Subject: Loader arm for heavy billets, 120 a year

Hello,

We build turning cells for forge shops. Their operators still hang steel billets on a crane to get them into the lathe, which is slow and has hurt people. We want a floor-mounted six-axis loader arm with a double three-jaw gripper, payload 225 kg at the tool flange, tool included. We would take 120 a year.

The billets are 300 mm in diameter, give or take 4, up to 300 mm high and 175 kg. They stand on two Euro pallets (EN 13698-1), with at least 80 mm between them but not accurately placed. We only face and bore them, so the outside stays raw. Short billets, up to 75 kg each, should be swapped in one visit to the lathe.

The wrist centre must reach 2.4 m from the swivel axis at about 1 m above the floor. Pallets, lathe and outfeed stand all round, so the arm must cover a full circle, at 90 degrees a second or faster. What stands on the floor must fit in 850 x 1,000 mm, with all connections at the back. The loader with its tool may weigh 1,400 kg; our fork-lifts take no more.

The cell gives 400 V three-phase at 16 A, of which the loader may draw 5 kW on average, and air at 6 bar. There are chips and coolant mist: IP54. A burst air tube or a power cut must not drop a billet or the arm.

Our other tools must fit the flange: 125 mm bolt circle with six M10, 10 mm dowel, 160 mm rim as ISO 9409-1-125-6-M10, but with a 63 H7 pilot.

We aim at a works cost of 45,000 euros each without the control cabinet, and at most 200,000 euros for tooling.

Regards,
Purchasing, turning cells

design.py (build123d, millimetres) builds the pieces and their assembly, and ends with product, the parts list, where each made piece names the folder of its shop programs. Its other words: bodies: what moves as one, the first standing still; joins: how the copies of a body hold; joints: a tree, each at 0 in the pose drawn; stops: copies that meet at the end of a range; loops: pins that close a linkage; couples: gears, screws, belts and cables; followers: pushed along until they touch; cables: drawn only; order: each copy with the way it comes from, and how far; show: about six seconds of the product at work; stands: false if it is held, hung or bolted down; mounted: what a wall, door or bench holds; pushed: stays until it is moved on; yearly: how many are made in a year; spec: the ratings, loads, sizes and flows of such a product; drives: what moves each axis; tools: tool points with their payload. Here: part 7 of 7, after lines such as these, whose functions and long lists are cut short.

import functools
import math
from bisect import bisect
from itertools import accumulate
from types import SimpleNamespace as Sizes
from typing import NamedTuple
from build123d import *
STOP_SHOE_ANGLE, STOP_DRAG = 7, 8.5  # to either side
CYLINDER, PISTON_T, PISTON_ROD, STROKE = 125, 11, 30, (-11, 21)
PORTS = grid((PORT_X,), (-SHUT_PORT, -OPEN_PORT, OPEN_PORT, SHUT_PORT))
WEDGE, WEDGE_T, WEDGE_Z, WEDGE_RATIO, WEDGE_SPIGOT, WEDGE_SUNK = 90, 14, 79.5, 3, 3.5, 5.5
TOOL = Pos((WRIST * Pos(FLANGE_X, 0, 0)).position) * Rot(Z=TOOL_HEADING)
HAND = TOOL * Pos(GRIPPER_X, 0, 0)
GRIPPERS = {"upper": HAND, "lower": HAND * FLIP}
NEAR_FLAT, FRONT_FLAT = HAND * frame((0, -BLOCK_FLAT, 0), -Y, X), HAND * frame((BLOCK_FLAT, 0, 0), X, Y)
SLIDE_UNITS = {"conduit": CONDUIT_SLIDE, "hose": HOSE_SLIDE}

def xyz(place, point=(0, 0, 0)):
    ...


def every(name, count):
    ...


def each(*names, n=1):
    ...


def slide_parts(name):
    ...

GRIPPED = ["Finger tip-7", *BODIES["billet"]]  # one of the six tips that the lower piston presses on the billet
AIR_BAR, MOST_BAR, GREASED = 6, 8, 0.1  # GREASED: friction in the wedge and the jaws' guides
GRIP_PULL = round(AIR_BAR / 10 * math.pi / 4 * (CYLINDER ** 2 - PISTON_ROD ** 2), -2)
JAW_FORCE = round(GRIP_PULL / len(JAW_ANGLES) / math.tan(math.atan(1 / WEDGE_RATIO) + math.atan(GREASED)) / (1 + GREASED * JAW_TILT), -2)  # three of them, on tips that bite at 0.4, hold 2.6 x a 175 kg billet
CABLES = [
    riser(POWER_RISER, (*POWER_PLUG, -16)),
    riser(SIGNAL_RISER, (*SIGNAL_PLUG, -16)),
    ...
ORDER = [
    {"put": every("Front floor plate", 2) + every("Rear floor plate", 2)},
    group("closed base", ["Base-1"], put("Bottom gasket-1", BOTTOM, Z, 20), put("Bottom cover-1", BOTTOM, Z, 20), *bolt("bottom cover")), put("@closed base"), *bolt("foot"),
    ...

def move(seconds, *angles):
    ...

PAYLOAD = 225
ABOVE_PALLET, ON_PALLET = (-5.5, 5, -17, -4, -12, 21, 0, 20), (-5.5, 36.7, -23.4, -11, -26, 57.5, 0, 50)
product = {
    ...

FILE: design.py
    "tools": [{"on": "Tool flange-1", "at": xyz(TOOL), "payload_kg": PAYLOAD}],
    "stops": [{"joint": "lower grip", "at": 0, "between": GRIPPED}, {"joint": "upper grip", "at": STROKE[0], "between": ["Piston-1", "Centre block-1"]},
              *[{"joint": f"{name} grip", "at": STROKE[1], "between": each("Piston", "Gripper body", n=k + 1)} for k, name in enumerate(GRIPPERS)],
              *[{"joint": "swivel stop", "at": s * STOP_DRAG, "between": ["Drag stop-1", "Stop guide-1"]} for s in (1, -1)],
              *[{"joint": f"{name} slide", "at": at, "between": slide_parts(name)[::-1]} for name, unit in SLIDE_UNITS.items() for at in (-unit.out, unit.stroke - unit.out)]],
    # The controller stands in a cabinet of its own on 400 V 16 A. Its emergency stop, door and light curtain open two channels that cut the drives and let the brakes close; the valves keep their place. The controller takes the tallest billets first.
    # Rail     Source                                Current          Loads, and the cable that reaches them
    # 400 V    six servo drives, Panel plug-1        60 A peak each   motors 1 and 3 (19 A rated) and 2 (23 A) on 4 mm2, 4-6 (7.7 A) on 1.5 mm2, all 1.5 N m an ampere: 22 power riser,
    #                                                                 Junction box, conduit, a hybrid lead to each motor's plug
    # 24 V     six brake outputs, Panel plug-1       6 x 1 A          one brake in each motor: a pair in the same riser and hybrid lead
    # 5 V      six encoder inputs, Panel plug-2      6 x 0.15 A       one absolute encoder on each motor: 16 signal riser, a screened quad in the hybrid lead
    # 3.6 V    cells on the Battery board            0.1 mA           the encoders' turn counters while the cabinet is off: 5 lead to Panel plug-2, then the signal riser
    # 24 V     I/O supply, Panel plug-2              2 A fused        Valve board (10 lead from the conduit): five valve coils (10 lead), camera, laser, two jaw sensors and two pressure switches (tool hose);
    #                                                                 three test sockets lie in parallel with the sensors; the camera's data pairs run on past the board
    # Earth    Panel plug-1                          6 mm2            lug and screw on bare iron in the Base, a strap from there to the Connector plate; a core in each hybrid lead
    # Air      Air inlet-1                           6 bar            10 riser, conduit, Regulator, Valve terminal; four 6 tubes to the grippers and one to the nozzle in the tool hose
    #                                                                 A Check valve in each closing port keeps the grip if a tube bursts; only pressure in the opening tube lets it go.
    #                                                                 Under 4.5 bar in a closed cylinder its Pressure switch has the billet set down; it would slip at 2.3
    #                                                                 The arm lifts only while the Jaw sensor reads a billet, and draws away only when it reads open
    "cables": CABLES,
    "order": ORDER,
    "show": [move(1, *ABOVE_PALLET), move(1, *ON_PALLET), {"move": {"lower grip": STROKE[1], "upper grip": STROKE[1]}, "seconds": 0.55}, {"move": {"lower grip": 0, "upper grip": 0}, "seconds": 0.55},
             move(0.8, *ABOVE_PALLET), move(2.2, -190, 30, 30, 100, 20, -90, 40, 30), move(2.2, *[0] * 8)],
    "stands": False,
    "mounted": every("Front floor plate", 2) + every("Rear floor plate", 2) + every("Pallet", 2),  # the plates are anchored to the floor; the pallets only stand on it
    "spec": {"grams": 1230000, "volts": 400, "watts": 5000, "ip": 54,
             "mates": [["Tool flange-1", "PCD 125"]],
             "work": [{"drive": "upper grip", "by": "fluid", "out": "upper jaw 1", "travel": (STROKE[1] - STROKE[0]) / WEDGE_RATIO, "newtons": JAW_FORCE, "rated": GRIP_PULL}],
             "loads": [{"in": "Centre block-1", "bar": MOST_BAR}, {"on": "Tool flange-1", "newtons": round(9.81 * PAYLOAD), "way": [0, 0, -1], "at": xyz(TOOL)}],
             "flows": [{"of": "air", "bar": AIR_BAR, "in": xyz(NEAR_FLAT, (x, z, 18)), "out": xyz(HAND, (x, -44, math.copysign(12.5 if abs(z) < 20 else 44, z))), "bore": 2.5} for x, z in PORTS]},
}
